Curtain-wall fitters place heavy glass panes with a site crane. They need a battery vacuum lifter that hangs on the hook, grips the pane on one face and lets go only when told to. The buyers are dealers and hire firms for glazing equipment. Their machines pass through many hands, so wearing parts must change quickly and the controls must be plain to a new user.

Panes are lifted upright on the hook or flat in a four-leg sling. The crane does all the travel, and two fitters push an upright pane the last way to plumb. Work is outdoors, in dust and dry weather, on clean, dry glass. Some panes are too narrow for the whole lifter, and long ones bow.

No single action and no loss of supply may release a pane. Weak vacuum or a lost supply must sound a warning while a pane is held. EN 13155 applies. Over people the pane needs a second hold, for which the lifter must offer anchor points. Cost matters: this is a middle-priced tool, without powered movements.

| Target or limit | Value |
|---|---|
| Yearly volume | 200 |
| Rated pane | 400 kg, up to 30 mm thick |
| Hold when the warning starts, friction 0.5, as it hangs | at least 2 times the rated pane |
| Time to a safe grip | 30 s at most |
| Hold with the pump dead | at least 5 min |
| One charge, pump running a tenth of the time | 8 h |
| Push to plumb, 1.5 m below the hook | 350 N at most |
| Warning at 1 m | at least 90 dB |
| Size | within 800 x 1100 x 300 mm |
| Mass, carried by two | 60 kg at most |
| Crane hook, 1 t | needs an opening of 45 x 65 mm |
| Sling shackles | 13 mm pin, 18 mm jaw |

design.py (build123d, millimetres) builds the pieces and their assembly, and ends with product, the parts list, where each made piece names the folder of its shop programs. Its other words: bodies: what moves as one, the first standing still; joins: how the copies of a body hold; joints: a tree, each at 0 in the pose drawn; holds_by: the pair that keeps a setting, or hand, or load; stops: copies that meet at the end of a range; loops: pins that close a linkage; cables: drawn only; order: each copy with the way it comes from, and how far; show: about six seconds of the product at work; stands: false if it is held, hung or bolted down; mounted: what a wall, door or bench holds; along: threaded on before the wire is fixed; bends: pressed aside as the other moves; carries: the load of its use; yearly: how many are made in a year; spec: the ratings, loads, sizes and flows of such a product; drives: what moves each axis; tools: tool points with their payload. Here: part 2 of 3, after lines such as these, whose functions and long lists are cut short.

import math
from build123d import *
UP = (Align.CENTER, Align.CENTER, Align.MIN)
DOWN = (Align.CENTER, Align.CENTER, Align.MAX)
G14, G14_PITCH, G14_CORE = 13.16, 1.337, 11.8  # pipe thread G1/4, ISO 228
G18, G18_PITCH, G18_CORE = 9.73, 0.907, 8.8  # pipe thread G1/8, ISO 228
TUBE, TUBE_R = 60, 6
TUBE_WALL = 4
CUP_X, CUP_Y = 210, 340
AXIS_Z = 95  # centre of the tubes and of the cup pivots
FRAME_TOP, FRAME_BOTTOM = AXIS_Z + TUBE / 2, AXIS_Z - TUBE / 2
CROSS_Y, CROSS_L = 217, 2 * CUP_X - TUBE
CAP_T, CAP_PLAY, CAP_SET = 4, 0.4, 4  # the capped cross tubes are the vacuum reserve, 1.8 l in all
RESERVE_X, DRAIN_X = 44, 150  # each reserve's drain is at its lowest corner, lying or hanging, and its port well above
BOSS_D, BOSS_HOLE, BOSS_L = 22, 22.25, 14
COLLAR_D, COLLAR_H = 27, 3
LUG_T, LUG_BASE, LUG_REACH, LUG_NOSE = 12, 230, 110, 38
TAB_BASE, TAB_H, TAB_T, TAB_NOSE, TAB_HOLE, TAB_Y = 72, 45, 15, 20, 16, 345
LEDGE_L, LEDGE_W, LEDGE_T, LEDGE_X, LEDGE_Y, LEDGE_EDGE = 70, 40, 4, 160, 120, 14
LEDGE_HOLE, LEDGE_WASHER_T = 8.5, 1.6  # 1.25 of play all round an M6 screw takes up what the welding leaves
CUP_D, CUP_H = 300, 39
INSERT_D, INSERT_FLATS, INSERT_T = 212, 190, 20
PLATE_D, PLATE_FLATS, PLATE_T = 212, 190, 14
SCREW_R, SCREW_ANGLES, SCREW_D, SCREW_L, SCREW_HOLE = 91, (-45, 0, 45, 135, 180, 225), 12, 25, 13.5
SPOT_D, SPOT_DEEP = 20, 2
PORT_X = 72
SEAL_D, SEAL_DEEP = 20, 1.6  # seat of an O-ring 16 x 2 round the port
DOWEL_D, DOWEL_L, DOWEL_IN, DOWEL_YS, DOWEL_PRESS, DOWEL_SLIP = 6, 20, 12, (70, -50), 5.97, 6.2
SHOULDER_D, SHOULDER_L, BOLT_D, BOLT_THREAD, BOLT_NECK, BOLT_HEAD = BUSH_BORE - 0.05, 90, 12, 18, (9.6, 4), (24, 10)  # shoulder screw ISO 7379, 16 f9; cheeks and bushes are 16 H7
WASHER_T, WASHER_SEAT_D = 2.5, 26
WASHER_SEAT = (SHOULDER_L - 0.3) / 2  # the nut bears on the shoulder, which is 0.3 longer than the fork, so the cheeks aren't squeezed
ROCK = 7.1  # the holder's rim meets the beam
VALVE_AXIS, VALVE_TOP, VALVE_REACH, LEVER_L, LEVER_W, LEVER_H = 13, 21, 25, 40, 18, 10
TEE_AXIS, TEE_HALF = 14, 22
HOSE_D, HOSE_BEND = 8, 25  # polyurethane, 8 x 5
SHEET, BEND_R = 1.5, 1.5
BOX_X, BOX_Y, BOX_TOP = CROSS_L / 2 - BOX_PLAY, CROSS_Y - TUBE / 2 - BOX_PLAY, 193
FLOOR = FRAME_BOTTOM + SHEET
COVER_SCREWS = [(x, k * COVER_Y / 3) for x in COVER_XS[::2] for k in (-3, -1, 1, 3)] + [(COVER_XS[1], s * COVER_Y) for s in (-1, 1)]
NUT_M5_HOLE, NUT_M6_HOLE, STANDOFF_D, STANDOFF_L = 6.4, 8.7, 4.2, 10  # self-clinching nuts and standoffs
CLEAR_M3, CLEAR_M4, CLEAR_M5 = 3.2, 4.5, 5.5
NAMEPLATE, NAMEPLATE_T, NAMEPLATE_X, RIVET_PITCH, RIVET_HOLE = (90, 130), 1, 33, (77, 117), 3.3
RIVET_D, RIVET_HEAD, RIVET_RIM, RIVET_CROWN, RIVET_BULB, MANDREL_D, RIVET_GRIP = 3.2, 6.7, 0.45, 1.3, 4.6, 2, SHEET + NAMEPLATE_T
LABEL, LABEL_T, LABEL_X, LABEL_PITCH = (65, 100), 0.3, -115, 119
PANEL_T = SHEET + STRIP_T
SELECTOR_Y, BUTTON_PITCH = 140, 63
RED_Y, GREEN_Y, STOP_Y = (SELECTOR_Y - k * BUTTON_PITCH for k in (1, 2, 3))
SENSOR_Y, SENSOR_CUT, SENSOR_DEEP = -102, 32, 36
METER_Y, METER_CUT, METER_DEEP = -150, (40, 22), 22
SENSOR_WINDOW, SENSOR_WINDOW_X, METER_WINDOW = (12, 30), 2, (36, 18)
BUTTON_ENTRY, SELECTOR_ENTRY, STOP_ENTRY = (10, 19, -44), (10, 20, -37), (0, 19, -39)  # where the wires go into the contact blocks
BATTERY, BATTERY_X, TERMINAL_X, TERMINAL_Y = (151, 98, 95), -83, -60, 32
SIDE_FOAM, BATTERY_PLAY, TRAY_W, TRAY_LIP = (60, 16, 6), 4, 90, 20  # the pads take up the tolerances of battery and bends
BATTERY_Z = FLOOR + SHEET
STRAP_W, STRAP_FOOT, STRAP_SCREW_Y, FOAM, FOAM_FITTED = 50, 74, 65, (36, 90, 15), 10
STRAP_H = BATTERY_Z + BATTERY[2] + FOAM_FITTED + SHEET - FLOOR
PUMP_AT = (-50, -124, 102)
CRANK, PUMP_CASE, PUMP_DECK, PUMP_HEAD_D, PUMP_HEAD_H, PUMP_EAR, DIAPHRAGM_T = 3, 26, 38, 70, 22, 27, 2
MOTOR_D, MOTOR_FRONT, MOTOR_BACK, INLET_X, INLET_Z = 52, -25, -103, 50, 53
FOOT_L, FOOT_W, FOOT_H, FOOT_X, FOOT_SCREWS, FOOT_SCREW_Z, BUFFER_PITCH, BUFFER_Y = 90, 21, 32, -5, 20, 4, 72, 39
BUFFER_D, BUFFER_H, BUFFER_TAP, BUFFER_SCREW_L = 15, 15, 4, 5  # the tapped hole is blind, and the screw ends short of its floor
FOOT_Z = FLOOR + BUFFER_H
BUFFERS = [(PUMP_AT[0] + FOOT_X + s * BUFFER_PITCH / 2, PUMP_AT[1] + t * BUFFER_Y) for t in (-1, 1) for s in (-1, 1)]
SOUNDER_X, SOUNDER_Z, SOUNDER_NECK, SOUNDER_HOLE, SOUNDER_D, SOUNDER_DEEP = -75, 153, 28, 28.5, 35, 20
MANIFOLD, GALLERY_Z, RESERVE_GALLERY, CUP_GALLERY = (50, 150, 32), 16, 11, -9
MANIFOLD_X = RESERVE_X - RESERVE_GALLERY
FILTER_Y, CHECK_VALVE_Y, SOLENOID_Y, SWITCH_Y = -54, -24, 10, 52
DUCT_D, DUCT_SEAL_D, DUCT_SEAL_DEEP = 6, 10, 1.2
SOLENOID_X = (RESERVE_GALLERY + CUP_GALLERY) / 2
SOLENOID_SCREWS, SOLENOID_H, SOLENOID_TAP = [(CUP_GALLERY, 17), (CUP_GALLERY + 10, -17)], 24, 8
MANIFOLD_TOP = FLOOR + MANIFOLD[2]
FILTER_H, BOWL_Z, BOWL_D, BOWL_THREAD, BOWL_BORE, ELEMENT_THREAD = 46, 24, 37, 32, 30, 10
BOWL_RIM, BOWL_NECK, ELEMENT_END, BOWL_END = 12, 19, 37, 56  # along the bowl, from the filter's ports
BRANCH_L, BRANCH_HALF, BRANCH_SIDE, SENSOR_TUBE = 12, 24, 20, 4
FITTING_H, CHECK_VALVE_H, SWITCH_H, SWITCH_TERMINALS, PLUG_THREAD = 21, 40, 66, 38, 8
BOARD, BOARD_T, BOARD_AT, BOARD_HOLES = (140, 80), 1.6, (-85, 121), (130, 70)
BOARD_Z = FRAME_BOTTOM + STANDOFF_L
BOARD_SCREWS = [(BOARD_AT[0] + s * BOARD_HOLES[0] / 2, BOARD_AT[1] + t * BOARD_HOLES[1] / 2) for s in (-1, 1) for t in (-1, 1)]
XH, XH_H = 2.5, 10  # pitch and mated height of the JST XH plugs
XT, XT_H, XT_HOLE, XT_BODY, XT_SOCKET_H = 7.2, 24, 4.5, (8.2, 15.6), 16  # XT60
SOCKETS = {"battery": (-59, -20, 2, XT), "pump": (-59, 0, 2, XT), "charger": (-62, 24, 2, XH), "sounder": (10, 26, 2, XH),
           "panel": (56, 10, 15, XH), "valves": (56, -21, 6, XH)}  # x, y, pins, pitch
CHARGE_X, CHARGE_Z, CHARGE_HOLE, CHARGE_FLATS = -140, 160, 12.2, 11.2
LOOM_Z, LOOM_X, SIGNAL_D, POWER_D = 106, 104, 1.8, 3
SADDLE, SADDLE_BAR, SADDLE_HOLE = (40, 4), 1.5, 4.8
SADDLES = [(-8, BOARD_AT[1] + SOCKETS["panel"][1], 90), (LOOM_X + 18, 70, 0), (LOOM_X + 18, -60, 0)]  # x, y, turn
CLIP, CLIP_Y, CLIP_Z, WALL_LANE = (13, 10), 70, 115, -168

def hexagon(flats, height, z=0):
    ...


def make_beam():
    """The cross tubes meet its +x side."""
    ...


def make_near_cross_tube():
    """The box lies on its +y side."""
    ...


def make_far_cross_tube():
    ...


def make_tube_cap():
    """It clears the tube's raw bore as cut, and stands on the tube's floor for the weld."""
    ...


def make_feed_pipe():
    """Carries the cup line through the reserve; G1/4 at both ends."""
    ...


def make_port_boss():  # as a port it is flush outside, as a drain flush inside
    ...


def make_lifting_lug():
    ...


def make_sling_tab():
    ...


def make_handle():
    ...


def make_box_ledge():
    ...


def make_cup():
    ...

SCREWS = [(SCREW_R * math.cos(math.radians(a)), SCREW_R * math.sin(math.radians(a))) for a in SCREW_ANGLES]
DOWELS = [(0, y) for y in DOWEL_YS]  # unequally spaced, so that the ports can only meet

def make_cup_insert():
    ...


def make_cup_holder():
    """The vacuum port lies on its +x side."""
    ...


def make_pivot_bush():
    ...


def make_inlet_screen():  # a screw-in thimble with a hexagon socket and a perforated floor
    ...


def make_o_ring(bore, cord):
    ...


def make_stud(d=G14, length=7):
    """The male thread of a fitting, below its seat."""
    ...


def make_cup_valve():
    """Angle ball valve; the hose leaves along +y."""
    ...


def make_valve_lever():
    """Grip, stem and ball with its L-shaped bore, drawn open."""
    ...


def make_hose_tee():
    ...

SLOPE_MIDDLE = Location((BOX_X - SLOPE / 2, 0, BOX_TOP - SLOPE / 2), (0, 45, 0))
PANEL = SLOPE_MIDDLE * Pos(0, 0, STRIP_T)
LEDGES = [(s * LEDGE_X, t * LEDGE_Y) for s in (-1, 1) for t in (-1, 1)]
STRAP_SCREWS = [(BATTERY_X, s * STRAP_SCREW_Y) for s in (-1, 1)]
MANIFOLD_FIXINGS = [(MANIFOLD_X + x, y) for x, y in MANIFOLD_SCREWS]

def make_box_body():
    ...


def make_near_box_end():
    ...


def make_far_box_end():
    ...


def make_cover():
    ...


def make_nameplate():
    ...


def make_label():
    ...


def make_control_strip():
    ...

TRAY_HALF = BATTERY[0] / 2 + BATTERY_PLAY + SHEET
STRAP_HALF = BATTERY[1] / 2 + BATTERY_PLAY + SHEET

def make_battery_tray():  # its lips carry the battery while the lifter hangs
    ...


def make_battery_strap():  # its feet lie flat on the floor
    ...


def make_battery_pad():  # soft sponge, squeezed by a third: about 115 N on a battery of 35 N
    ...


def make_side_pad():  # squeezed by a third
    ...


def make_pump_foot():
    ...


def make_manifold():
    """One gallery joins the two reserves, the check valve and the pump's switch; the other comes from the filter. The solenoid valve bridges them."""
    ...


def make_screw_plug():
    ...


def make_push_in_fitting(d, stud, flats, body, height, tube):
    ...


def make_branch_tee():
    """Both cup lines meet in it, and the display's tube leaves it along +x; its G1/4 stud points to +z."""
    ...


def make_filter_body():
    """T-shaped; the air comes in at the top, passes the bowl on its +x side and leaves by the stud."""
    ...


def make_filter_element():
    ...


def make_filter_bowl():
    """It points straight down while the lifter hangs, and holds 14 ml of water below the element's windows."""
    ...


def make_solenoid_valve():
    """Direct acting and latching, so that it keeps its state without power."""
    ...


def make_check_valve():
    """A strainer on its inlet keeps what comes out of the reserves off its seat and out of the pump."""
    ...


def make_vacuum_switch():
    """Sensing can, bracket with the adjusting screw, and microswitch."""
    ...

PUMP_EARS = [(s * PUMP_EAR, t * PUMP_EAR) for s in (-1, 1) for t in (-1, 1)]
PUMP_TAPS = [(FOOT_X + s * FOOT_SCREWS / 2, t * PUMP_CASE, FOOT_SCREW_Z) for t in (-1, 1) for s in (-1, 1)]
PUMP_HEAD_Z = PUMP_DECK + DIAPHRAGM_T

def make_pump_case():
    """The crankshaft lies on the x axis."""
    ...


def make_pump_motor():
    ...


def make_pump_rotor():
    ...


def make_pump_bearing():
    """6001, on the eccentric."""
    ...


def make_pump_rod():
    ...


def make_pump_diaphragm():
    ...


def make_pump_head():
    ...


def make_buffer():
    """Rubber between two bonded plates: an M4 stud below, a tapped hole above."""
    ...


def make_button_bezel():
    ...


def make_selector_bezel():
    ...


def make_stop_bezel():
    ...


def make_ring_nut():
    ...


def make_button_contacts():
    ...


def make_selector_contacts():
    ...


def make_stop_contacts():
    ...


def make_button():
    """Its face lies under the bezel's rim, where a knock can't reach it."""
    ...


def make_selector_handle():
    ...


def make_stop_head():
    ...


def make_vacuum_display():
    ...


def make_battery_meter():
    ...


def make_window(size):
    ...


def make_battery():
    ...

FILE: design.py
def make_charge_socket():
    with BuildPart() as socket:
        Cylinder(6, 14, align=DOWN)
        Box(11, 12, 28, mode=Mode.INTERSECT)
        Cylinder(6.9, 2, align=UP)
        with Locations((0, 0, 2)):
            Hole(3.15, 10)
        with Locations((0, 0, -8)):
            Cylinder(1.2, 9, align=UP)
        with Locations((-2, 0, -14), (2, 0, -14)):
            Box(0.4, 2.2, 4.5, align=DOWN)
    return socket.part


def make_charge_socket_nut():
    with BuildPart() as nut:
        add(hexagon(14, -4.3, -SHEET))
        Hole(6)
    return nut.part


def make_sounder():  # its neck passes through the wall, and sounds outside
    with BuildPart() as sounder:
        with Locations((0, 0, -SHEET)):
            Cylinder(SOUNDER_D / 2, SOUNDER_DEEP, align=DOWN)
            Cylinder(SOUNDER_NECK / 2, SHEET + 8, align=UP)
        with Locations((0, 0, 8)):
            Hole(4, 5)
        with Locations((0, 0, -SHEET - SOUNDER_DEEP)):
            with GridLocations(12, 0, 2, 1):
                Box(0.8, 4.8, 5, align=DOWN)  # tags
    return sounder.part


def make_sounder_ring():
    with BuildPart() as ring:
        with BuildSketch():
            Circle(SOUNDER_D / 2)
            with PolarLocations(SOUNDER_D / 2, 16):
                Circle(1, mode=Mode.SUBTRACT)
            Circle(SOUNDER_NECK / 2, mode=Mode.SUBTRACT)
        extrude(amount=6)
    return ring.part


def make_relay_board():
    with BuildPart() as board:
        with BuildSketch():
            RectangleRounded(*BOARD, 3)
            with GridLocations(*BOARD_HOLES, 2, 2):
                Circle(CLEAR_M3 / 2, mode=Mode.SUBTRACT)
            with Locations(SOCKETS["battery"][:2], SOCKETS["pump"][:2]):
                with GridLocations(0, XT, 1, 2):
                    Circle(XT_HOLE / 2, mode=Mode.SUBTRACT)
        extrude(amount=BOARD_T)
    return board.part


def plug_body(pins, pitch, tight=0):
    """A JST housing with its pins along y and a rib that keys it."""
    with BuildSketch() as body:
        Rectangle(1.7 * pitch + tight, (pins + 0.3) * pitch + tight)
        Rectangle(0.85 * pitch + 0.9, pitch / 2, align=(Align.MIN, Align.CENTER))
    return body.sketch


def make_socket(pins, pitch):
    with BuildPart() as socket:
        Box(1.7 * pitch + 1.8, (pins + 0.3) * pitch + 1.8, 2.8 * pitch, align=UP)
        with BuildSketch(Plane.XY.offset(2)):
            add(plug_body(pins, pitch))
        extrude(amount=3 * pitch, mode=Mode.SUBTRACT)
    return socket.part


def make_plug(pins, pitch):
    with BuildPart() as plug:
        with BuildSketch(Plane.XY.offset(2)):
            add(plug_body(pins, pitch, 0.06))
        extrude(amount=XH_H - 2)
    return plug.part


def power_outline(inset=0):
    """An XT60 housing with its pins along y; the two cut corners at its minus pin key it."""
    with BuildSketch() as outline:
        Rectangle(XT_BODY[0] - 2 * inset, XT_BODY[1] - 2 * inset)
        chamfer(outline.vertices().group_by(Axis.Y)[0], 2.6 - 0.6 * inset)
    return outline.sketch


def make_power_socket():
    with BuildPart() as socket:
        with BuildSketch():
            add(power_outline())
        extrude(amount=XT_SOCKET_H)
        with BuildSketch(Plane.XY.offset(XT_SOCKET_H)):
            add(power_outline(0.8))
        extrude(amount=-XT_SOCKET_H / 2, mode=Mode.SUBTRACT)
    return socket.part


def make_power_plug():
    with BuildPart() as plug:
        with BuildSketch(Plane.XY.offset(XT_SOCKET_H)):
            add(power_outline())
        extrude(amount=XT_H - XT_SOCKET_H)
        with BuildSketch(Plane.XY.offset(XT_SOCKET_H)):
            add(power_outline(0.77))
        extrude(amount=1 - XT_SOCKET_H / 2)
    return plug.part


def make_wire_saddle():  # a gated loop on a stem, with a split barb that snaps through the floor
    height = LOOM_Z - FLOOR
    with BuildPart() as saddle:
        with BuildSketch(Plane.XZ):
            Polygon((0, SADDLE_BAR), (6, SADDLE_BAR), (6, 0), (2.25, 0), (2.25, -SHEET), (2.9, -SHEET), (1.5, -5), (0, -5), align=None)
        revolve(axis=Axis.Z)
        Box(1.6, 12, 5, align=DOWN, mode=Mode.SUBTRACT)
        with BuildSketch(Plane.XZ):
            Rectangle(6, height, align=(Align.CENTER, Align.MIN))
            with Locations((0, height)):
                RectangleRounded(SADDLE[0] + 2 * SADDLE_BAR, SADDLE[1] + 2 * SADDLE_BAR, 2)
                RectangleRounded(*SADDLE, 1, mode=Mode.SUBTRACT)
                Rectangle(0.6, SADDLE[1], align=(Align.CENTER, Align.MIN), mode=Mode.SUBTRACT)
        extrude(amount=2.5, both=True)
    return saddle.part


def make_wire_clip():
    with BuildPart() as clip:
        Box(22, 20, SADDLE_BAR, align=UP)
        with BuildSketch(Plane.XZ):
            with Locations((0, SADDLE_BAR + CLIP[1] / 2)):
                RectangleRounded(CLIP[0] + 2 * SADDLE_BAR, CLIP[1] + 2 * SADDLE_BAR, 2)
                RectangleRounded(*CLIP, 1, mode=Mode.SUBTRACT)
                Rectangle(0.6, CLIP[1], align=(Align.CENTER, Align.MIN), mode=Mode.SUBTRACT)
        extrude(amount=4, both=True)
    return clip.part


# ---------------------------------------------------------------- fasteners

def make_cap_screw(d, length, head, key):
    with BuildPart() as screw:
        Cylinder(head / 2, d, align=UP)
        chamfer(screw.edges().group_by(Axis.Z)[-1], d / 10)
        add(make_stud(d, length))
        add(hexagon(key, d, 0.45 * d), mode=Mode.SUBTRACT)
    return screw.part


def make_pan_screw(d, length, head, height):
    with BuildPart() as screw:
        Cylinder(head / 2, height, align=UP)
        fillet(screw.edges().group_by(Axis.Z)[-1], 0.55 * height)
        add(make_stud(d, length))
        with Locations((0, 0, height)):
            for turn in (0, 90):
                Box(0.9 * d, 0.2 * d, height, rotation=(0, 0, turn), mode=Mode.SUBTRACT)
    return screw.part


def make_pivot_bolt():
    """Its shoulder carries both cheeks and runs in the bushes; the thinner thread leads it through them."""
    with BuildPart() as bolt:
        Cylinder(BOLT_HEAD[0] / 2, BOLT_HEAD[1], align=UP)
        chamfer(bolt.edges().group_by(Axis.Z)[-1], 1)
        add(make_stud(SHOULDER_D, SHOULDER_L))
        with Locations((0, 0, -SHOULDER_L)):
            Cylinder(BOLT_NECK[0] / 2, BOLT_NECK[1], align=DOWN)
        with Locations((0, 0, -SHOULDER_L - BOLT_NECK[1])):
            add(make_stud(BOLT_D, BOLT_THREAD - BOLT_NECK[1]))
        add(hexagon(8, BOLT_HEAD[1], 3.4), mode=Mode.SUBTRACT)
    return bolt.part


def make_lock_nut(d, flats, hexagon_h, height):
    with BuildPart() as nut:
        add(hexagon(flats, hexagon_h))
        Cylinder(0.47 * flats, height, align=UP)
        chamfer(nut.edges().group_by(Axis.Z)[-1], d / 10)
        Hole(d / 2)
    return nut.part


def make_ring(bore, outside, height):
    with BuildPart() as ring:
        Cylinder(outside / 2, height, align=UP)
        Hole(bore / 2)
    return ring.part


def make_clinch_nut(d, shank, outside, height):
    with BuildPart() as nut:
        Cylinder(outside / 2, height, align=UP)
        Cylinder(shank / 2, 0.9, align=DOWN)
        Hole(d / 2)
    return nut.part


def make_dowel():
    with BuildPart() as dowel:
        Cylinder(DOWEL_D / 2, DOWEL_L, align=UP)
        chamfer(dowel.edges().filter_by(GeomType.CIRCLE), 0.6)
    return dowel.part


def make_blind_rivet():
    """Drawn set."""
    bore, tail = MANDREL_D / 2, -RIVET_GRIP - RIVET_D
    with BuildPart() as rivet:
        with BuildSketch(Plane.XZ):
            with BuildLine():
                Polyline((RIVET_HEAD / 2, RIVET_RIM), (RIVET_HEAD / 2, 0), (RIVET_D / 2, 0), (RIVET_D / 2, -RIVET_GRIP))
                Spline((RIVET_D / 2, -RIVET_GRIP), (RIVET_BULB / 2, -RIVET_GRIP - 0.4 * RIVET_D), (0.54 * RIVET_D, tail), tangents=((1, 0), (-0.2, -1)))  # swollen by the mandrel
                Polyline((0.54 * RIVET_D, tail), (bore, tail), (bore, RIVET_CROWN))
                ThreePointArc((bore, RIVET_CROWN), (0.32 * RIVET_HEAD, RIVET_RIM + 0.72 * (RIVET_CROWN - RIVET_RIM)), (RIVET_HEAD / 2, RIVET_RIM))
            make_face()
        revolve(axis=Axis.Z)
    return rivet.part


def make_rivet_mandrel():
    top, tail = 0.3 * RIVET_CROWN, -RIVET_GRIP - RIVET_D
    with BuildPart() as mandrel:
        with Locations((0, 0, tail)):
            Cylinder(MANDREL_D / 2, top - tail, align=UP)  # broken off inside the head
            Cylinder(0.46 * RIVET_D, 0.4 * RIVET_D, align=DOWN)
        fillet(mandrel.edges().group_by(Axis.Z)[0], 0.25 * RIVET_D)
    return mandrel.part


# ---------------------------------------------------------------- places

CORNERS = [(-1, -1), (1, -1), (-1, 1), (1, 1)]
CUP_NAMES = ["near left", "near right", "far left", "far right"]
CUPS = [Location((s * CUP_X, t * CUP_Y, 0), (0, 0, 90 + 90 * s)) for s, t in CORNERS]  # +x points inward
SEAT_Z = CUP_H + PLATE_T - SPOT_DEEP
VALVES = [Location((s * (CUP_X - PORT_X), t * CUP_Y, SEAT_Z), (0, 0, 90 + 90 * t)) for s, t in CORNERS]
CROSSES = [Location((0, t * CROSS_Y, AXIS_Z), (90 + 90 * t, 0, 0)) for t in (-1, 1)]  # +y points to the box
PUMP = Pos(PUMP_AT)
BLOCK = Pos(MANIFOLD_X, 0, FLOOR)
BLOCK_TOP = Pos(MANIFOLD_X, 0, MANIFOLD_TOP)
FILTER = BLOCK_TOP * Pos(CUP_GALLERY, FILTER_Y)
SOLENOID = BLOCK_TOP * Pos(0, SOLENOID_Y)
BRANCH = FILTER * Pos(0, 0, FILTER_H + BRANCH_L)
BOARD_TOP = Pos(*BOARD_AT, BOARD_Z + BOARD_T)
CHARGE = Location((CHARGE_X, BOX_Y, CHARGE_Z), (-90, 0, 0))
SOUNDER = Location((SOUNDER_X, BOX_Y, SOUNDER_Z), (-90, 0, 0))
FLIP = Rot(180, 0, 0)
DRAINS = [Pos(DRAIN_X, t * CROSS_Y, FRAME_BOTTOM + TUBE_WALL - BOSS_L) * FLIP for t in (-1, 1)]
COVER_TOP = BOX_TOP + SHEET
RIVETS = [Pos(NAMEPLATE_X + s * RIVET_PITCH[0] / 2, t * RIVET_PITCH[1] / 2, COVER_TOP + NAMEPLATE_T) for s, t in CORNERS]


def on_panel(y, x=0, z=0):
    return PANEL * Pos(x, y, z)


def on_pivot(cup, x):
    """On the pivot's axis, x from the cup's middle, with z pointing away from the middle."""
    return cup * Location((x, 0, AXIS_Z), (0, math.copysign(90, x), 0))


if __name__ == "__main__":
    beam, tube_cap, feed_pipe, port_boss, screw_plug = make_beam(), make_tube_cap(), make_feed_pipe(), make_port_boss(), make_screw_plug()
    sling_tab, handle, box_ledge, pivot_bush = make_sling_tab(), make_handle(), make_box_ledge(), make_pivot_bush()
    cup, cup_insert, cup_holder = make_cup(), make_cup_insert(), make_cup_holder()
    cup_screw, dowel, port_seal, inlet_screen = make_cap_screw(SCREW_D, SCREW_L, 18, 10), make_dowel(), make_o_ring(16, 2), make_inlet_screen()
    pivot_bolt, pivot_washer, pivot_nut = make_pivot_bolt(), make_ring(13, 24, WASHER_T), make_lock_nut(BOLT_D, 18, 10.8, 14.4)
    cup_valve, valve_lever, hose_tee = make_cup_valve(), make_valve_lever(), make_hose_tee()
    fitting, duct_seal = make_push_in_fitting(G14, 7, 16, 13.8, FITTING_H, HOSE_D), make_o_ring(7, 1.5)
    nut_m5, nut_m6, standoff = make_clinch_nut(5, NUT_M5_HOLE, 8.7, 2), make_clinch_nut(6, NUT_M6_HOLE, 11, 4), make_ring(3, STANDOFF_D, STANDOFF_L)
    screw_m3, screw_m4, screw_m5, buffer_screw = make_pan_screw(3, 6, 5.6, 2.4), make_pan_screw(4, 6, 8, 3.1), make_pan_screw(5, 8, 9.5, 3.7), make_pan_screw(4, BUFFER_SCREW_L, 8, 3.1)
    long_screw, box_screw, nut_m4, lock_washer = make_cap_screw(4, 30, 7, 3), make_cap_screw(6, 12, 10, 5), make_lock_nut(4, 7, 3.2, 5), make_ring(4.1, 7.6, 0.9)
    pump_foot, buffer, label, rivet, mandrel = make_pump_foot(), make_buffer(), make_label(), make_blind_rivet(), make_rivet_mandrel()
    box_washer, wire_saddle, wire_clip, side_pad = make_ring(6.4, 18, LEDGE_WASHER_T), make_wire_saddle(), make_wire_clip(), make_side_pad()
    button_bezel, button, ring_nut, button_contacts = make_button_bezel(), make_button(), make_ring_nut(), make_button_contacts()
    sockets = {name: BOARD_TOP * Pos(x, y) * (make_socket(pins, XH) if pitch == XH else make_power_socket()) for name, (x, y, pins, pitch) in SOCKETS.items()}
    plugs = {name: BOARD_TOP * Pos(x, y) * (make_plug(pins, XH) if pitch == XH else make_power_plug()) for name, (x, y, pins, pitch) in SOCKETS.items()}
    assembly = Compound(children=[
        *[Location((s * CUP_X, 0, AXIS_Z), (0, 0, 90 + 90 * s)) * beam for s in (-1, 1)],  # Beam
        Pos(0, -CROSS_Y, AXIS_Z) * make_near_cross_tube(),  # Near cross tube-1
        Pos(0, CROSS_Y, AXIS_Z) * make_far_cross_tube(),  # Far cross tube-1
        *[Pos(0, 0, -CAP_PLAY) * at * Location((s * (CROSS_L / 2 - CAP_SET), 0, 0), (0, -s * 90, 0)) * tube_cap for at in CROSSES for s in (-1, 1)],  # Tube cap
        *[at * Location((0, -TUBE / 2, 0), (90, 0, 0)) * feed_pipe for at in CROSSES],  # Feed pipe
        *[at * Location((RESERVE_X, TUBE / 2, 0), (-90, 0, 0)) * port_boss for at in CROSSES],  # Port boss
        *[at * port_boss for at in DRAINS],  # Port boss
        *[at * screw_plug for at in DRAINS],  # Screw plug
        Location((-CUP_X - TUBE / 2, 0, AXIS_Z - LUG_T / 2), (0, 0, 90)) * make_lifting_lug(),  # Lifting lug-1
        *[Pos(s * CUP_X - TAB_T / 2, t * TAB_Y, FRAME_TOP) * Plane.YZ.location * sling_tab for s, t in CORNERS],  # Sling tab
        *[Pos(0, t * CROSS_Y, FRAME_TOP) * handle for t in (-1, 1)],  # Handle
        *[Location((x, y, FRAME_BOTTOM - LEDGE_T), (0, 0, 180 * (x < 0))) * box_ledge for x, y in LEDGES],  # Box ledge
        *[on_pivot(at, s * TUBE / 2) * pivot_bush for at in CUPS for s in (-1, 1)],  # Pivot bush
        *[at * cup for at in CUPS],  # Cup
        *[at * Pos(0, 0, CUP_H) * cup_insert for at in CUPS],  # Cup insert
        *[at * Pos(0, 0, CUP_H) * cup_holder for at in CUPS],  # Cup holder
        *[at * Pos(x, y, CUP_H - DOWEL_IN) * dowel for at in CUPS for x, y in DOWELS],  # Dowel
        *[at * Pos(PORT_X, 0, CUP_H - SEAL_DEEP / 2) * port_seal for at in CUPS],  # Port seal
        *[at * Pos(PORT_X, 0, CUP_H - INSERT_T) * FLIP * inlet_screen for at in CUPS],  # Inlet screen
        *[at * Pos(x, y, SEAT_Z) * cup_screw for at in CUPS for x, y in SCREWS],  # Cup screw
        *[on_pivot(at, -WASHER_SEAT) * pivot_bolt for at in CUPS],  # Pivot bolt
        *[on_pivot(at, SHOULDER_L - WASHER_SEAT) * pivot_washer for at in CUPS],  # Pivot washer
        *[on_pivot(at, SHOULDER_L - WASHER_SEAT + WASHER_T) * Rot(0, 0, 30) * pivot_nut for at in CUPS],  # Pivot nut
        *[at * cup_valve for at in VALVES],  # Cup valve
        *[at * valve_lever for at in VALVES],  # Valve lever
        *[at * Location((0, -TUBE / 2 - COLLAR_H, 0), (90, 0, 0)) * hose_tee for at in CROSSES],  # Hose tee
        make_box_body(),  # Box body-1
        Pos(0, -BOX_Y, 0) * make_near_box_end(),  # Near box end-1
        Pos(0, BOX_Y, 0) * make_far_box_end(),  # Far box end-1
        Pos(BATTERY_X, 0, FLOOR) * make_battery_tray(),  # Battery tray-1
        *[Pos(x, y, BOX_TOP - SHEET) * FLIP * nut_m5 for x, y in COVER_SCREWS],  # Clinch nut M5
        *[Pos(x, y, FRAME_BOTTOM) * FLIP * nut_m5 for x, y in STRAP_SCREWS],  # Clinch nut M5
        *[Pos(x, y, FLOOR) * nut_m6 for x, y in LEDGES],  # Clinch nut M6
        *[Pos(x, y, FRAME_BOTTOM) * standoff for x, y in BOARD_SCREWS],  # Standoff
        *[Pos(x, y, FRAME_BOTTOM - LEDGE_T) * FLIP * box_washer for x, y in LEDGES],  # Box washer
        *[Pos(x, y, FRAME_BOTTOM - LEDGE_T - LEDGE_WASHER_T) * FLIP * box_screw for x, y in LEDGES],  # Box screw
        Pos(0, 0, BOX_TOP) * make_cover(),  # Cover-1
        *[Pos(x, y, COVER_TOP) * screw_m5 for x, y in COVER_SCREWS],  # Screw M5
        Pos(NAMEPLATE_X, 0, COVER_TOP) * make_nameplate(),  # Nameplate-1
        *[at * rivet for at in RIVETS],  # Blind rivet
        *[at * mandrel for at in RIVETS],  # Rivet mandrel
        *[Pos(LABEL_X, k * LABEL_PITCH, COVER_TOP) * label for k in (-1, 0, 1)],  # Label
        SLOPE_MIDDLE * make_control_strip(),  # Control strip-1
        on_panel(SELECTOR_Y) * make_selector_bezel(),  # Selector bezel-1
        on_panel(SELECTOR_Y) * make_selector_handle(),  # Selector handle-1
        on_panel(SELECTOR_Y) * make_selector_contacts(),  # Selector contacts-1
        *[on_panel(y) * button_bezel for y in (RED_Y, GREEN_Y)],  # Button bezel
        on_panel(RED_Y) * button,  # Release button-1
        on_panel(GREEN_Y) * button,  # Attach button-1
        *[on_panel(y) * button_contacts for y in (RED_Y, GREEN_Y)],  # Button contacts
        on_panel(STOP_Y) * make_stop_bezel(),  # Stop bezel-1
        on_panel(STOP_Y) * make_stop_head(),  # Stop head-1
        on_panel(STOP_Y) * make_stop_contacts(),  # Stop contacts-1
        *[on_panel(y) * ring_nut for y in (SELECTOR_Y, RED_Y, GREEN_Y, STOP_Y)],  # Ring nut
        on_panel(SENSOR_Y) * make_vacuum_display(),  # Vacuum display-1
        on_panel(SENSOR_Y, SENSOR_WINDOW_X, 2) * make_window(SENSOR_WINDOW),  # Display window-1
        on_panel(METER_Y) * make_battery_meter(),  # Battery meter-1
        on_panel(METER_Y, 0, 2) * make_window(METER_WINDOW),  # Meter window-1
        CHARGE * make_charge_socket(),  # Charge socket-1
        CHARGE * make_charge_socket_nut(),  # Charge socket nut-1
        SOUNDER * make_sounder(),  # Sounder-1
        SOUNDER * make_sounder_ring(),  # Sounder ring-1
        *[at * Location((x, TUBE / 2, 0), (-90, 0, 0)) * fitting for at in CROSSES for x in (0, RESERVE_X)],  # Push-in fitting
        BLOCK * make_manifold(),  # Manifold-1
        *[BLOCK * Location((RESERVE_GALLERY, s * MANIFOLD[1] / 2, GALLERY_Z), (-s * 90, 0, 0)) * Rot(0, 0, 30) * fitting for s in (-1, 1)],  # Push-in fitting
        BLOCK * Location((CUP_GALLERY, -MANIFOLD[1] / 2, GALLERY_Z), (90, 0, 30)) * screw_plug,  # Screw plug-3
        *[SOLENOID * Pos(x, 0, -DUCT_SEAL_DEEP / 2) * duct_seal for x in (CUP_GALLERY, RESERVE_GALLERY)],  # Duct seal
        SOLENOID * make_solenoid_valve(),  # Solenoid valve-1
        *[SOLENOID * Pos(x, y, SOLENOID_H) * long_screw for x, y in SOLENOID_SCREWS],  # Long screw
        BLOCK_TOP * Pos(RESERVE_GALLERY, CHECK_VALVE_Y) * make_check_valve(),  # Check valve-1
        BLOCK_TOP * Pos(RESERVE_GALLERY, SWITCH_Y) * make_vacuum_switch(),  # Vacuum switch-1
        FILTER * make_filter_body(),  # Filter body-1
        FILTER * make_filter_element(),  # Filter element-1
        FILTER * make_filter_bowl(),  # Filter bowl-1
        BRANCH * FLIP * make_branch_tee(),  # Branch tee-1
        *[Pos(x, y, FRAME_BOTTOM) * FLIP * screw_m5 for x, y in MANIFOLD_FIXINGS],  # Screw M5
        PUMP * make_pump_case(),  # Pump case-1
        PUMP * make_pump_motor(),  # Pump motor-1
        PUMP * make_pump_rotor(),  # Pump rotor-1
        PUMP * make_pump_bearing(),  # Pump bearing-1
        PUMP * make_pump_rod(),  # Pump rod-1
        PUMP * make_pump_diaphragm(),  # Pump diaphragm-1
        PUMP * make_pump_head(),  # Pump head-1
        *[PUMP * Pos(x, y, PUMP_HEAD_Z + PUMP_HEAD_H) * lock_washer for x, y in PUMP_EARS],  # Lock washer
        *[PUMP * Pos(x, y, PUMP_HEAD_Z + PUMP_HEAD_H + 0.9) * long_screw for x, y in PUMP_EARS],  # Long screw
        *[Location((PUMP_AT[0] + FOOT_X, PUMP_AT[1] + t * PUMP_CASE, FOOT_Z), (0, 0, 90 - 90 * t)) * pump_foot for t in (-1, 1)],  # Pump foot
        *[PUMP * Location((x, y + math.copysign(SHEET, y), z), (-math.copysign(90, y), 0, 0)) * screw_m4 for x, y, z in PUMP_TAPS],  # Screw M4
        *[Pos(x, y, FLOOR) * buffer for x, y in BUFFERS],  # Buffer
        *[Pos(x, y, FOOT_Z + SHEET) * buffer_screw for x, y in BUFFERS],  # Buffer screw
        *[Pos(x, y, FRAME_BOTTOM) * FLIP * nut_m4 for x, y in BUFFERS],  # Buffer nut
        Pos(*BOARD_AT, BOARD_Z) * make_relay_board(),  # Relay board-1
        *[Pos(x, y, BOARD_Z + BOARD_T) * screw_m3 for x, y in BOARD_SCREWS],  # Screw M3
        *[sockets[name] for name in ("battery", "pump")],  # Power socket
        *[sockets[name] for name in ("charger", "sounder")],  # Small socket
        sockets["panel"],  # Panel socket-1
        sockets["valves"],  # Valve socket-1
        *[plugs[name] for name in ("battery", "pump")],  # Power plug
        *[plugs[name] for name in ("charger", "sounder")],  # Small plug
        plugs["panel"],  # Panel plug-1
        plugs["valves"],  # Valve plug-1
        *[Location((x, y, FLOOR), (0, 0, turn)) * wire_saddle for x, y, turn in SADDLES],  # Wire saddle
        *[Location((SHEET - BOX_X, s * CLIP_Y, CLIP_Z), (0, 90, 0)) * wire_clip for s in (-1, 1)],  # Wire clip
        Pos(BATTERY_X, 0, BATTERY_Z) * make_battery(),  # Battery-1
        Pos(BATTERY_X, 0, FLOOR) * make_battery_strap(),  # Battery strap-1
        Pos(BATTERY_X, 0, FLOOR + STRAP_H - SHEET - FOAM[2]) * make_battery_pad(),  # Battery pad-1
        *[Plane((BATTERY_X + s * (TRAY_HALF - SHEET), 0, FLOOR + TRAY_LIP - SIDE_FOAM[1] / 2), (0, 1, 0), (-s, 0, 0)).location * side_pad for s in (-1, 1)],  # Side pad
        *[Plane((BATTERY_X, s * (STRAP_HALF - SHEET), BATTERY_Z + BATTERY[2] / 2), (0, 0, 1), (0, -s, 0)).location * side_pad for s in (-1, 1)],  # Side pad
        *[Pos(x, y, FLOOR + SHEET) * screw_m5 for x, y in STRAP_SCREWS],  # Screw M5
    ])


# ---------------------------------------------------------------- hoses and wires

def point(place):
    return place.position


def laid(points, radius, bodies=("frame", "frame")):
    """A way through corner points, rounded to the radius; bodies: those of its first point and of the rest."""
    points = [Vector(p) for p in points]
    ways = [(b - a).normalized() for a, b in zip(points, points[1:])]
    through = [[bodies[0], tuple(points[0]), tuple(ways[0])]]
    for corner, before, after in zip(points[1:], ways, ways[1:]):
        back = radius * math.tan(math.radians(before.get_angle(after)) / 2)
        through += [[bodies[1], tuple(corner - before * back), tuple(before)], [bodies[1], tuple(corner + after * back), tuple(after)]]
    return through + [[bodies[1], tuple(points[-1]), tuple(ways[-1])]]


def hose(*through, d=HOSE_D):
    return {"d": d, "finish": "clear", "through": list(through)}


def wire(colour, *points, d=SIGNAL_D):
    return {"d": d, "finish": f"{colour} plastic", "through": laid(points, 3.2 * d)}


def pin(socket, number):
    """Where the wire of that pin leaves its plug; the pins count along +y."""
    x, y, pins, pitch = SOCKETS[socket]
    return point(BOARD_TOP * Pos(x, y + (number - (pins + 1) / 2) * pitch, XH_H if pitch == XH else XT_H))


def panel_wire(number, colour, end, side, lane=None):
    """From the panel plug along the loom under the controls, then up and into a terminal that opens to that side in y."""
    start, x, rise = pin("panel", number), LOOM_X + XH * ((lane or number) - 1), end.Y + side * 12
    return wire(colour, start, (start.X, start.Y, LOOM_Z), (x, start.Y, LOOM_Z), (x, rise, LOOM_Z), (end.X, rise, end.Z), end)


def terminal(y, entry, side, across=1):
    return point(on_panel(y + side * (entry[1] - 4), across * entry[0], entry[2])), side


def coil_wire(number, colour):
    """Into the far side of the coils."""
    start, x, z = pin("valves", number), MANIFOLD_X + SOLENOID_X - 15 + XH * number, MANIFOLD_TOP + SOLENOID_H + 28
    return wire(colour, start, (start.X, start.Y, z), (x, start.Y, z), (x, SOLENOID_Y + 12, z))


def switch_wire(number, side):
    start, end = pin("valves", number), Vector(RESERVE_X, SWITCH_Y + side * SWITCH_TERMINALS / 2, MANIFOLD_TOP + SWITCH_H)
    x, z = XH * number, end.Z + 12
    return wire("yellow", start, (start.X, start.Y, z), (x, start.Y, z), (x, end.Y, z), (end.X, end.Y, z), end)


def battery_wire(number, colour, side, x, z):
    start, end = point(Pos(BATTERY_X + TERMINAL_X - 10, side * TERMINAL_Y, BATTERY_Z + BATTERY[2] + 4)), pin("battery", number)
    return wire(colour, start, (x, start.Y, start.Z), (x, end.Y, z), (end.X, end.Y, z), end, d=POWER_D)


def pump_wire(number, colour, side):
    start, end = point(PUMP * Pos(MOTOR_BACK - 3, 0, side * 14)), pin("pump", number)
    z = CLIP_Z + side * POWER_D
    return wire(colour, start, (WALL_LANE, start.Y, start.Z), (WALL_LANE, -CLIP_Y - 15, z), (WALL_LANE, end.Y, z), (end.X, end.Y, z), end, d=POWER_D)


def charger_wire(number, colour, side):
    start, end = point(CHARGE * Pos(2 * side, 0, -18.5)), pin("charger", number)
    return wire(colour, start, (start.X, end.Y, start.Z), end)


def sounder_wire(number, colour, side):
    start, end = point(SOUNDER * Pos(6 * side, 0, -SHEET - SOUNDER_DEEP - 5)), pin("sounder", number)
    return wire(colour, start, (start.X, end.Y, start.Z), end)


TEE_Y = CROSS_Y + TUBE / 2 + COLLAR_H + TEE_AXIS
MOUTH_Y = CROSS_Y - TUBE / 2 - FITTING_H
GALLERY = FLOOR + GALLERY_Z
NORMAL = PANEL.z_axis.direction
HOSES = [
    *[hose([f"{name} cup", tuple(point(at * Pos(0, VALVE_REACH, VALVE_AXIS))), (0, -t, 0)], ["frame", (s * 100, t * (TEE_Y - 5), AXIS_Z - 12), (-s, 0, 0.25)], ["frame", (s * TEE_HALF, t * TEE_Y, AXIS_Z), (-s, 0, 0)])
      for name, at, (s, t) in zip(CUP_NAMES, VALVES, CORNERS)],
    hose(["frame", (0, -MOUTH_Y, AXIS_Z), (0, 1, 0)], ["frame", tuple(point(BRANCH * Pos(0, -BRANCH_HALF))), (0, 1, 0)]),
    hose(["frame", (0, MOUTH_Y, AXIS_Z), (0, -1, 0)], ["frame", (3, 110, AXIS_Z), (0, -1, 0)], ["frame", (8, SOLENOID_Y + 4, BRANCH.position.Z - 4), (0, -1, 0.2)],  # under the loom, beside the coils
         ["frame", tuple(point(BRANCH * Pos(0, BRANCH_HALF))), (0, -1, 0)]),
    *[hose(["frame", (RESERVE_X, t * MOUTH_Y, AXIS_Z), (0, -t, 0)], ["frame", (RESERVE_X, t * (MANIFOLD[1] / 2 + FITTING_H), GALLERY), (0, -t, 0)]) for t in (-1, 1)],
    hose(*laid([(RESERVE_X, CHECK_VALVE_Y, MANIFOLD_TOP + CHECK_VALVE_H), (RESERVE_X, CHECK_VALVE_Y, 176), (RESERVE_X, PUMP_AT[1], PUMP_AT[2] + INLET_Z), point(PUMP * Pos(INLET_X, 0, INLET_Z))], HOSE_BEND)),
    hose(*laid([point(BRANCH * Pos(BRANCH_SIDE, 0)), point(BRANCH * Pos(BRANCH_SIDE + 25, 0)), (BRANCH.position.X + BRANCH_SIDE + 25, SENSOR_Y, 118),
                point(on_panel(SENSOR_Y, 0, -SENSOR_DEEP - 30)), point(on_panel(SENSOR_Y, 0, -SENSOR_DEEP - 8))], 13), d=SENSOR_TUBE),
]
WIRES = [
    battery_wire(2, "red", 1, WALL_LANE + 4, 150), battery_wire(1, "black", -1, WALL_LANE, 140),  # plus is the nearer terminal, so that the unfused lead is short
    pump_wire(2, "red", 1), pump_wire(1, "black", -1),
    charger_wire(1, "red", -1), charger_wire(2, "black", 1), sounder_wire(1, "red", -1), sounder_wire(2, "black", 1),
    *[panel_wire(k + 1, colour, point(on_panel(METER_Y - METER_CUT[1] / 2 + 0.2, 5 * k, 6 - METER_DEEP)), -1) for k, colour in enumerate(("red", "black"))],
    *[panel_wire(k + 3, colour, point(on_panel(SENSOR_Y - SENSOR_CUT / 2 + 0.2, 4 * k - 4, 6 - SENSOR_DEEP)), -1) for k, colour in enumerate(("brown", "black", "blue"))],
    *[panel_wire(6 + 2 * k + (side > 0), colour, *terminal(y, entry, side))
      for k, (y, entry, colour) in enumerate(((STOP_Y, STOP_ENTRY, "red"), (GREEN_Y, BUTTON_ENTRY, "green"), (RED_Y, BUTTON_ENTRY, "orange"))) for side in (-1, 1)],
    panel_wire(12, "red", *terminal(SELECTOR_Y, SELECTOR_ENTRY, -1, -1)), panel_wire(13, "red", *terminal(SELECTOR_Y, SELECTOR_ENTRY, -1)),
    panel_wire(14, "yellow", *terminal(SELECTOR_Y, SELECTOR_ENTRY, 1), lane=13), panel_wire(15, "white", *terminal(SELECTOR_Y, SELECTOR_ENTRY, 1, -1), lane=9),
    coil_wire(1, "white"), coil_wire(2, "orange"), coil_wire(3, "green"), coil_wire(4, "black"), switch_wire(5, -1), switch_wire(6, 1),
]


# ---------------------------------------------------------------- product

def copies(name, first, last=None):
    return [f"{name}-{k}" for k in range(first, (last or first) + 1)]


def of_cup(name, k, each=1):
    return copies(name, each * (k - 1) + 1, each * k)

def put(names, way=None, travel=0):
    step = {"put": [names] if isinstance(names, str) else names}
    if isinstance(way, list):
        return step | {"path": [tuple(move) for move in way]}
    return step | ({"from": tuple(way), "travel": travel} if travel else {})


def thread(male, d, pitch, start, end):
    return {"male": male, "d": d, "pitch": pitch, "from": start, "to": end}


def made(folder, material, finish, **more):
    return {"folder": folder, "material": material, "finish": finish, **more}


def bought(name, material, finish, grams, *threads, **more):
    return {"bought": name, "material": material, "finish": finish, "grams": grams, **({"threads": list(threads)} if threads else {}), **more}


YELLOW, STEEL, SHEET_STEEL = "#dd8a08 paint", "mild steel S235", "steel DC01"
STUD_G14, STUD_G18 = thread(True, G14, G14_PITCH, (0, 0, 0), (0, 0, -7)), thread(True, G18, G18_PITCH, (0, 0, 0), (0, 0, -6))
BARREL = thread(True, 22, 1.5, (0, 0, -2), (0, 0, -14))
THE_PUMP = "diaphragm vacuum pump 12 V DC 48 W, brushed motor, 28 l/min, -85 kPa"
THE_VALVE = "mini angle ball valve G1/4, swivelling, 8 mm tube, for vacuum"
THE_FILTER = "T-shaped vacuum filter and water trap G1/4, 40 micron, with clear screw-on bowl and drain cock"
THE_BUTTON = "flush push button with metal bezel for a 22 mm hole, spring return, 1 NO, 10 A"
THE_SELECTOR = "rotary selector for a 22 mm hole, three positions, spring return from the left, 2 NO, 10 A"
THE_STOP = "latching mushroom stop switch with metal bezel for a 22 mm hole, flat 40 mm head, 1 NC, 10 A"
THE_DISPLAY = "digital vacuum switch with display, 0 to -100 kPa, accurate to 2 kPa, 5 to 24 V DC 0.5 W, NPN output on beyond -66 kPa, panel mount"
THE_METER = "battery meter 12 V DC 0.1 W, panel mount"
THE_SOCKET = "charging jack for a 5.5 x 2.5 plug, M12 neck, two tags, 24 V 5 A"
THE_SOUNDER = "piezo sounder 6 to 28 V DC 0.3 W, 100 dB at 1 m, IP65, panel mount with ring"
THE_RIVET = "zinc-plated steel blind rivet 3.2 x 6 with dome head, set in 2.5 mm"
X, Y, Z, BELOW = Vector(1, 0, 0), Vector(0, 1, 0), (0, 0, 1), (0, 0, -1)
FOUR = range(1, 5)
RESERVES = [(1, "Near cross tube-1", -1), (2, "Far cross tube-1", 1)]
PUMP_PARTS = ["Pump case-1", "Pump motor-1", "Pump rotor-1", "Pump bearing-1", "Pump rod-1", "Pump diaphragm-1"]
CONTROLS = [(["Selector bezel-1", "Selector handle-1"], "Selector contacts-1"), (["Button bezel-1", "Release button-1"], "Button contacts-1"),
            (["Button bezel-2", "Attach button-1"], "Button contacts-2"), (["Stop bezel-1", "Stop head-1"], "Stop contacts-1")]
BOARD_SOCKETS = ["Power socket-1", "Power socket-2", "Small socket-1", "Small socket-2", "Panel socket-1", "Valve socket-1"]
BOARD_PLUGS = [name.replace("socket", "plug") for name in BOARD_SOCKETS]

product = {
    "name": "Four-cup battery vacuum lifter for glass, 400 kg",
    "yearly": 200,
    "pieces": {
        "Beam": made("beam", STEEL, YELLOW),
        "Near cross tube": made("near_cross_tube", STEEL, YELLOW),
        "Far cross tube": made("far_cross_tube", STEEL, YELLOW),
        "Tube cap": made("tube_cap", STEEL, YELLOW),
        "Feed pipe": made("feed_pipe", STEEL, YELLOW),
        "Port boss": made("port_boss", STEEL, YELLOW),
        "Lifting lug": made("lifting_lug", "structural steel S355", YELLOW),
        "Sling tab": made("sling_tab", "structural steel S355", YELLOW),
        "Handle": made("handle", STEEL, YELLOW),
        "Box ledge": made("box_ledge", STEEL, YELLOW),
        "Cup": made("cup", "rubber NBR", "#6c7378 rubber"),
        "Cup insert": made("cup_insert", "aluminium 6061-T6", "aluminium"),
        "Cup holder": made("cup_holder", "aluminium A356", "aluminium"),  # as cast, which yields at 85 MPa; the rated pane puts about 20 on a cheek's root
        "Box body": made("box_body", SHEET_STEEL, YELLOW),
        "Near box end": made("near_box_end", SHEET_STEEL, YELLOW),
        "Far box end": made("far_box_end", SHEET_STEEL, YELLOW),
        "Battery tray": made("battery_tray", SHEET_STEEL, YELLOW),
        "Cover": made("cover", SHEET_STEEL, YELLOW),
        "Nameplate": made("nameplate", "aluminium 5052-H32", "aluminium"),
        "Label": made("label", "PET", "#c9c6cf plastic"),
        "Control strip": made("control_strip", "aluminium 5052-H32", "#66666e paint"),
        "Battery strap": made("battery_strap", SHEET_STEEL, "zinc steel"),
        "Battery pad": made("battery_pad", "foam", "black foam"),
        "Side pad": made("side_pad", "foam", "black foam"),
        "Pump foot": made("pump_foot", SHEET_STEEL, "zinc steel"),
        "Manifold": made("manifold", "aluminium 6061-T6", "aluminium"),
        "Relay board": made("relay_board", "FR4", "green"),
        "Pivot bush": bought("flanged sintered bush 16 x 22 x 16, flange 28 x 3", "sintered bronze SINT-A50, oil-soaked", "bronze", 23.6),
        "Dowel": {"bought": f"ISO2338 {DOWEL_D}x{DOWEL_L}"},
        "Port seal": {"bought": "ORING 16x2", "material": "rubber NBR"},
        "Duct seal": {"bought": "ORING 7x1.5", "material": "rubber NBR"},
        "Inlet screen": bought("screw-in filter screen G1/8 with hexagon socket", "brass", "brass", 3, STUD_G18),
        "Cup screw": {"bought": f"ISO4762 M12x{SCREW_L}", "finish": "blackened steel"},
        "Pivot bolt": bought(f"shoulder screw 16 x {SHOULDER_L}, M12, ISO 7379, 12.9, zinc flake", "alloy steel 12.9", "zinc steel", 187,
                             thread(True, BOLT_D, 1.75, (0, 0, -SHOULDER_L - BOLT_NECK[1]), (0, 0, -SHOULDER_L - BOLT_THREAD))),
        "Pivot washer": {"bought": "ISO7089 M12", "finish": "zinc steel"},
        "Pivot nut": {"bought": "ISO7040 M12", "finish": "zinc steel"},  # tightened to 15 N m against the shoulder; it only keeps the bolt in
        "Cup valve": bought(THE_VALVE, "brass", "nickel", 42, STUD_G14),
        "Valve lever": bought(THE_VALVE, "ABS", "#d4481c plastic", 10),
        "Hose tee": bought("male branch tee G1/4 with cap nuts for 8 mm tube", "brass", "nickel", 45, STUD_G14),
        "Clinch nut M5": {"bought": "CLINCH M5"},
        "Clinch nut M6": {"bought": "CLINCH M6"},
        "Standoff": {"bought": f"STANDOFF M3x{STANDOFF_L}"},
        "Box washer": bought("large or penny washer ISO7093 M6, 18 x 1.6, zinc steel", "mild steel", "zinc steel", 2.8),
        "Box screw": {"bought": "ISO4762 M6x12", "finish": "zinc steel"},
        "Screw M3": {"bought": "ISO7045 M3x6", "finish": "zinc steel"},  # with a thread-locking patch
        "Screw M4": {"bought": "ISO7045 M4x6", "finish": "zinc steel"},  # with a thread-locking patch, as the pump shakes them
        "Screw M5": {"bought": "ISO7045 M5x8", "finish": "stainless steel"},
        "Long screw": {"bought": "ISO4762 M4x30", "finish": "zinc steel"},
        "Lock washer": bought("spring lock washer M4, DIN 127 B, 4.1 x 7.6 x 0.9", "spring steel", "zinc steel", 0.2),
        "Buffer screw": {"bought": f"ISO7045 M4x{BUFFER_SCREW_L}", "finish": "zinc steel"},  # with a thread-locking patch
        "Buffer nut": {"bought": "ISO10511 M4", "finish": "zinc steel"},
        "Blind rivet": bought(THE_RIVET, "mild steel", "zinc steel", 0.46, set=True),
        "Rivet mandrel": bought(THE_RIVET, "mild steel", "zinc steel", 0.16),
        "Selector bezel": bought(THE_SELECTOR, "PA6", "black plastic", 12, BARREL),
        "Selector handle": bought(THE_SELECTOR, "PA6", "black plastic", 7),
        "Selector contacts": bought(THE_SELECTOR, "PA6", "grey plastic", 31),
        "Button bezel": bought(THE_BUTTON, "zinc", "chrome", 20, BARREL),
        "Release button": bought(THE_BUTTON, "PC", "#a8141e plastic", 2.5),
        "Attach button": bought(THE_BUTTON, "PC", "#0c6a48 plastic", 2.5),
        "Button contacts": bought(THE_BUTTON, "PA6", "grey plastic", 19),
        "Stop bezel": bought(THE_STOP, "zinc", "chrome", 22, BARREL),
        "Stop head": bought(THE_STOP, "PA6", "#c4202c plastic", 14),
        "Stop contacts": bought(THE_STOP, "PA6", "grey plastic", 17),
        "Ring nut": bought("ring nut M22 x 1.5 for panel controls", "PA6", "grey plastic", 3, thread(False, 22, 1.5, (0, 0, -PANEL_T), (0, 0, -PANEL_T - 5))),
        "Vacuum display": bought(THE_DISPLAY, "ABS", "#c8c8c8 plastic", 45),
        "Display window": bought(THE_DISPLAY, "PC", "#d8505a plastic", 0.5),
        "Battery meter": bought(THE_METER, "ABS", "#77767e plastic", 18),
        "Meter window": bought(THE_METER, "PC", "#3a3a78 plastic", 0.8),
        "Charge socket": bought(THE_SOCKET, "PA6-GF30", "black plastic", 2.6, thread(True, 12, 1, (0, 0, 0), (0, 0, -14))),
        "Charge socket nut": bought(THE_SOCKET, "brass", "nickel", 2, thread(False, 12, 1, (0, 0, -SHEET), (0, 0, -SHEET - 4.3))),
        "Sounder": bought(THE_SOUNDER, "PA6", "black plastic", 30, thread(True, SOUNDER_NECK, 1, (0, 0, 0), (0, 0, 8))),
        "Sounder ring": bought(THE_SOUNDER, "PA6", "black plastic", 2, thread(False, SOUNDER_NECK, 1, (0, 0, 0), (0, 0, 6))),
        "Push-in fitting": bought("push-in pneumatic fitting G1/4, 8 mm tube, straight, 10 bar", "brass", "nickel", 22.7, STUD_G14),
        "Screw plug": bought("screw plug G1/4 with collar and hexagon head 13", "brass", "nickel", 22, thread(True, G14, G14_PITCH, (0, 0, 0), (0, 0, -PLUG_THREAD))),
        "Branch tee": bought("push-in tee, 8 mm tube, with a side outlet for 4 mm tube, swivelling male branch G1/4", "brass", "nickel", 35, thread(True, G14, G14_PITCH, (0, 0, BRANCH_L), (0, 0, BRANCH_L + 7))),
        "Solenoid valve": bought("latching solenoid valve 3/2 for vacuum, direct acting, two separate coils 12 V DC 4 W, sub-base", "aluminium", "#30343a plastic", 220),
        "Check valve": bought("check valve G1/4 to 8 mm tube, for vacuum, opens at 1 kPa, with 100 micron inlet strainer", "brass", "brass", 45, STUD_G14),
        "Vacuum switch": bought("adjustable vacuum switch G1/8 with microswitch, 12 V DC 5 A, off at -75 kPa, on at -68 kPa", "zinc steel", "zinc steel", 110, STUD_G18),
        "Filter body": bought(THE_FILTER, "aluminium A380", "aluminium", 65, STUD_G14, thread(False, G14, G14_PITCH, (0, 0, FILTER_H), (0, 0, FILTER_H - 8.5)),
                              thread(True, BOWL_THREAD, 1.5, (BOWL_RIM, 0, BOWL_Z), (BOWL_NECK, 0, BOWL_Z)), thread(False, ELEMENT_THREAD, 1, (BOWL_NECK, 0, BOWL_Z), (BOWL_RIM, 0, BOWL_Z))),
        "Filter element": bought(THE_FILTER, "sintered bronze", "bronze", 9, thread(True, ELEMENT_THREAD, 1, (BOWL_NECK, 0, BOWL_Z), (BOWL_NECK - 5, 0, BOWL_Z))),
        "Filter bowl": bought(THE_FILTER, "PC", "clear", 21, thread(False, BOWL_THREAD, 1.5, (BOWL_RIM, 0, BOWL_Z), (BOWL_NECK, 0, BOWL_Z))),
        "Pump case": bought(THE_PUMP, "aluminium A380", "aluminium", 170, *[thread(False, 4, 0.7, (x, y, PUMP_DECK), (x, y, PUMP_DECK - 8)) for x, y in PUMP_EARS],
                            *[thread(False, 4, 0.7, (x, y, z), (x, y - math.copysign(4, y), z)) for x, y, z in PUMP_TAPS]),
        "Pump motor": bought(THE_PUMP, "steel", "black paint", 430),
        "Pump rotor": bought(THE_PUMP, "steel", "copper", 340),
        "Pump bearing": bought(THE_PUMP, "bearing steel 100Cr6", "steel", 22),
        "Pump rod": bought(THE_PUMP, "aluminium A380", "aluminium", 20),
        "Pump diaphragm": bought(THE_PUMP, "rubber EPDM", "black rubber", 8, flexible=True),
        "Pump head": bought(THE_PUMP, "PPS-GF40", "black plastic", 130),
        "Buffer": bought("rubber buffer mount 15 x 15 M4, stud 10 mm and tapped hole", "rubber NR", "black rubber", 7.6, thread(True, 4, 0.7, (0, 0, 0), (0, 0, -10)), thread(False, 4, 0.7, (0, 0, BUFFER_H), (0, 0, BUFFER_H - BUFFER_TAP))),
        "Battery": bought("sealed lead-acid battery 12 V 12 Ah, 151 x 98 x 95", "ABS", "black plastic", 3600),
        "Wire saddle": bought("snap-in wire saddle on a stem, opening 40 x 4, for a 4.8 mm hole", "PA6", "white plastic", 2.3),
        "Wire clip": bought("self-adhesive wire clip, opening 13 x 10", "PA6", "white plastic", 1.3),
        "Power socket": bought("XT60 board socket, 2 pins, 30 A, 60 A peak", "PA6", "yellow plastic", 3.5),
        "Small socket": bought("JST XH header, 2 pins, 3 A", "PA6", "white plastic", 0.3),
        "Panel socket": bought("JST XH header, 15 pins, 3 A", "PA6", "white plastic", 1.6),
        "Valve socket": bought("JST XH header, 6 pins, 3 A", "PA6", "white plastic", 0.7),
        "Power plug": bought("XT60 plug, 2 pins, 30 A, 60 A peak", "PA6", "yellow plastic", 3.5),
        "Small plug": bought("JST XH plug, 2 pins, 3 A", "PA6", "white plastic", 0.3),
        "Panel plug": bought("JST XH plug, 15 pins, 3 A", "PA6", "white plastic", 1.8),
        "Valve plug": bought("JST XH plug, 6 pins, 3 A", "PA6", "white plastic", 0.8),
    },
    "bodies": {
        "frame": ["Beam-1"],
        **{f"{name} cup": [c for piece, each in (("Cup", 1), ("Cup insert", 1), ("Cup holder", 1), ("Dowel", 2), ("Port seal", 1), ("Inlet screen", 1), ("Cup screw", 6),
                                                 ("Pivot washer", 1), ("Pivot bolt", 1), ("Pivot nut", 1), ("Cup valve", 1)) for c in of_cup(piece, k, each)] for k, name in zip(FOUR, CUP_NAMES)},
        **{f"{name} lever": [f"Valve lever-{k}"] for k, name in zip(FOUR, CUP_NAMES)},
        "selector": ["Selector handle-1"], "release": ["Release button-1"], "attach": ["Attach button-1"], "stop": ["Stop head-1"],
        "pump rotor": ["Pump rotor-1"], "pump rod": ["Pump rod-1", "Pump bearing-1"],
    },
    "joins": [
        # MAG welds, none ground: fillets of 4 in the leg, and V-grooves where bosses and pipes face the box; those of the reserves are airtight; the beads are left out
        *[[tube, other, "weld"] for k, tube, _ in RESERVES for other in ("Beam-1", "Beam-2", f"Feed pipe-{k}", f"Port boss-{k}", f"Port boss-{k + 2}", *of_cup("Tube cap", k, 2))],
        ["Lifting lug-1", "Beam-1", "weld"],
        *[[f"Sling tab-{k}", f"Beam-{2 - k % 2}", "weld"] for k in FOUR],
        *[[f"Handle-{k}", f"Beam-{j}", "weld"] for k in (1, 2) for j in (1, 2)],
        *[[f"Box ledge-{k}", f"Beam-{(k + 1) // 2}", "weld"] for k in FOUR],
        # TIG stitches at the box's corners, spot welds in the tray
        *[[other, "Box body-1", "weld"] for other in ("Near box end-1", "Far box end-1", "Battery tray-1")],
        *[[bush, f"Beam-{2 - k % 2}", "press"] for k in FOUR for bush in of_cup("Pivot bush", k, 2)],
        *[[f"Cup-{k}", f"Cup insert-{k}", "overmould"] for k in FOUR],
        *[[dowel, f"Cup insert-{k}", "press"] for k in FOUR for dowel in of_cup("Dowel", k, 2)],
        *[[nut, "Box body-1", "press"] for nut in (*copies("Clinch nut M5", 1, 8), *copies("Clinch nut M5", 11, 12), *copies("Clinch nut M6", 1, 4), *copies("Standoff", 1, 4))],
        ["Clinch nut M5-9", "Near box end-1", "press"], ["Clinch nut M5-10", "Far box end-1", "press"],
        *[[f"Blind rivet-{k}", other, how] for k in FOUR for other, how in (("Cover-1", "stake"), (f"Rivet mandrel-{k}", "crimp"))],
        *[[label, "Cover-1", "glue"] for label in copies("Label", 1, 3)],
        *[[pad, "Battery strap-1", "glue"] for pad in ("Battery pad-1", *copies("Side pad", 3, 4))],
        *[[pad, "Battery tray-1", "glue"] for pad in copies("Side pad", 1, 2)],
        *[[saddle, "Box body-1", "snap"] for saddle in copies("Wire saddle", 1, 3)],
        *[[clip, "Box body-1", "glue"] for clip in copies("Wire clip", 1, 2)],
        *[[instrument, panel, "snap"] for instrument in ("Vacuum display-1", "Battery meter-1") for panel in ("Box body-1", "Control strip-1")],
        ["Display window-1", "Vacuum display-1", "glue"], ["Meter window-1", "Battery meter-1", "glue"],  # as the instruments are sold
        *[[socket, "Relay board-1", "solder"] for socket in BOARD_SOCKETS],
        *[[plug, socket, "press"] for plug, socket in zip(BOARD_PLUGS, BOARD_SOCKETS)],
    ],
    "joints": [
        *[{"name": f"{name} rock", "type": "hinge", "on": "frame", "moves": f"{name} cup", "at": (s * CUP_X, t * CUP_Y, AXIS_Z), "axis": (1, 0, 0), "range": [-ROCK, ROCK], "holds_by": "load"}  # free; the glass sets it
          for name, (s, t) in zip(CUP_NAMES, CORNERS)],
        *[{"name": f"{name} valve", "type": "hinge", "on": f"{name} cup", "moves": f"{name} lever", "at": tuple(point(at)), "axis": BELOW, "range": [0, 90]} for name, at in zip(CUP_NAMES, VALVES)],
        {"name": "selector", "type": "hinge", "on": "frame", "moves": "selector", "at": tuple(point(on_panel(SELECTOR_Y))), "axis": tuple(NORMAL), "range": [-45, 45]},  # release (it springs back from there), off, run
        *[{"name": name, "type": "slide", "on": "frame", "moves": name, "at": tuple(point(on_panel(y))), "axis": tuple(-NORMAL), "range": [0, travel]}
          for name, y, travel in (("release", RED_Y, 4), ("attach", GREEN_Y, 4), ("stop", STOP_Y, 5))],
        {"name": "pump", "type": "hinge", "on": "frame", "moves": "pump rotor", "at": PUMP_AT, "axis": (1, 0, 0)},
        {"name": "pump rod", "type": "hinge", "on": "pump rotor", "moves": "pump rod", "at": tuple(point(PUMP * Pos(0, CRANK, 0))), "axis": (1, 0, 0)},
    ],
    "stops": [{"joint": f"{name} rock", "at": s * ROCK, "between": [f"Cup holder-{k}", f"Beam-{2 - k % 2}"]} for k, name in zip(FOUR, CUP_NAMES) for s in (-1, 1)],
    "loops": [{"between": ["frame", "pump rod"], "type": "slot", "at": tuple(point(PUMP * Pos(0, 0, PUMP_DECK + DIAPHRAGM_T / 2))), "axis": (1, 0, 0), "along": Z}],
    "bends": [["Pump diaphragm-1", "Pump rod-1"]],
    "drives": [{"joint": "pump", "by": ["Pump motor-1", "Pump rotor-1"], "rated": 0.11, "peak": 0.5, "speed": 18000}],  # the pump's motor; the crane does all travel
    "tools": [{"on": f"Cup-{k}", "at": tuple(point(at)), "payload_kg": 100} for k, at in zip(FOUR, CUPS)],
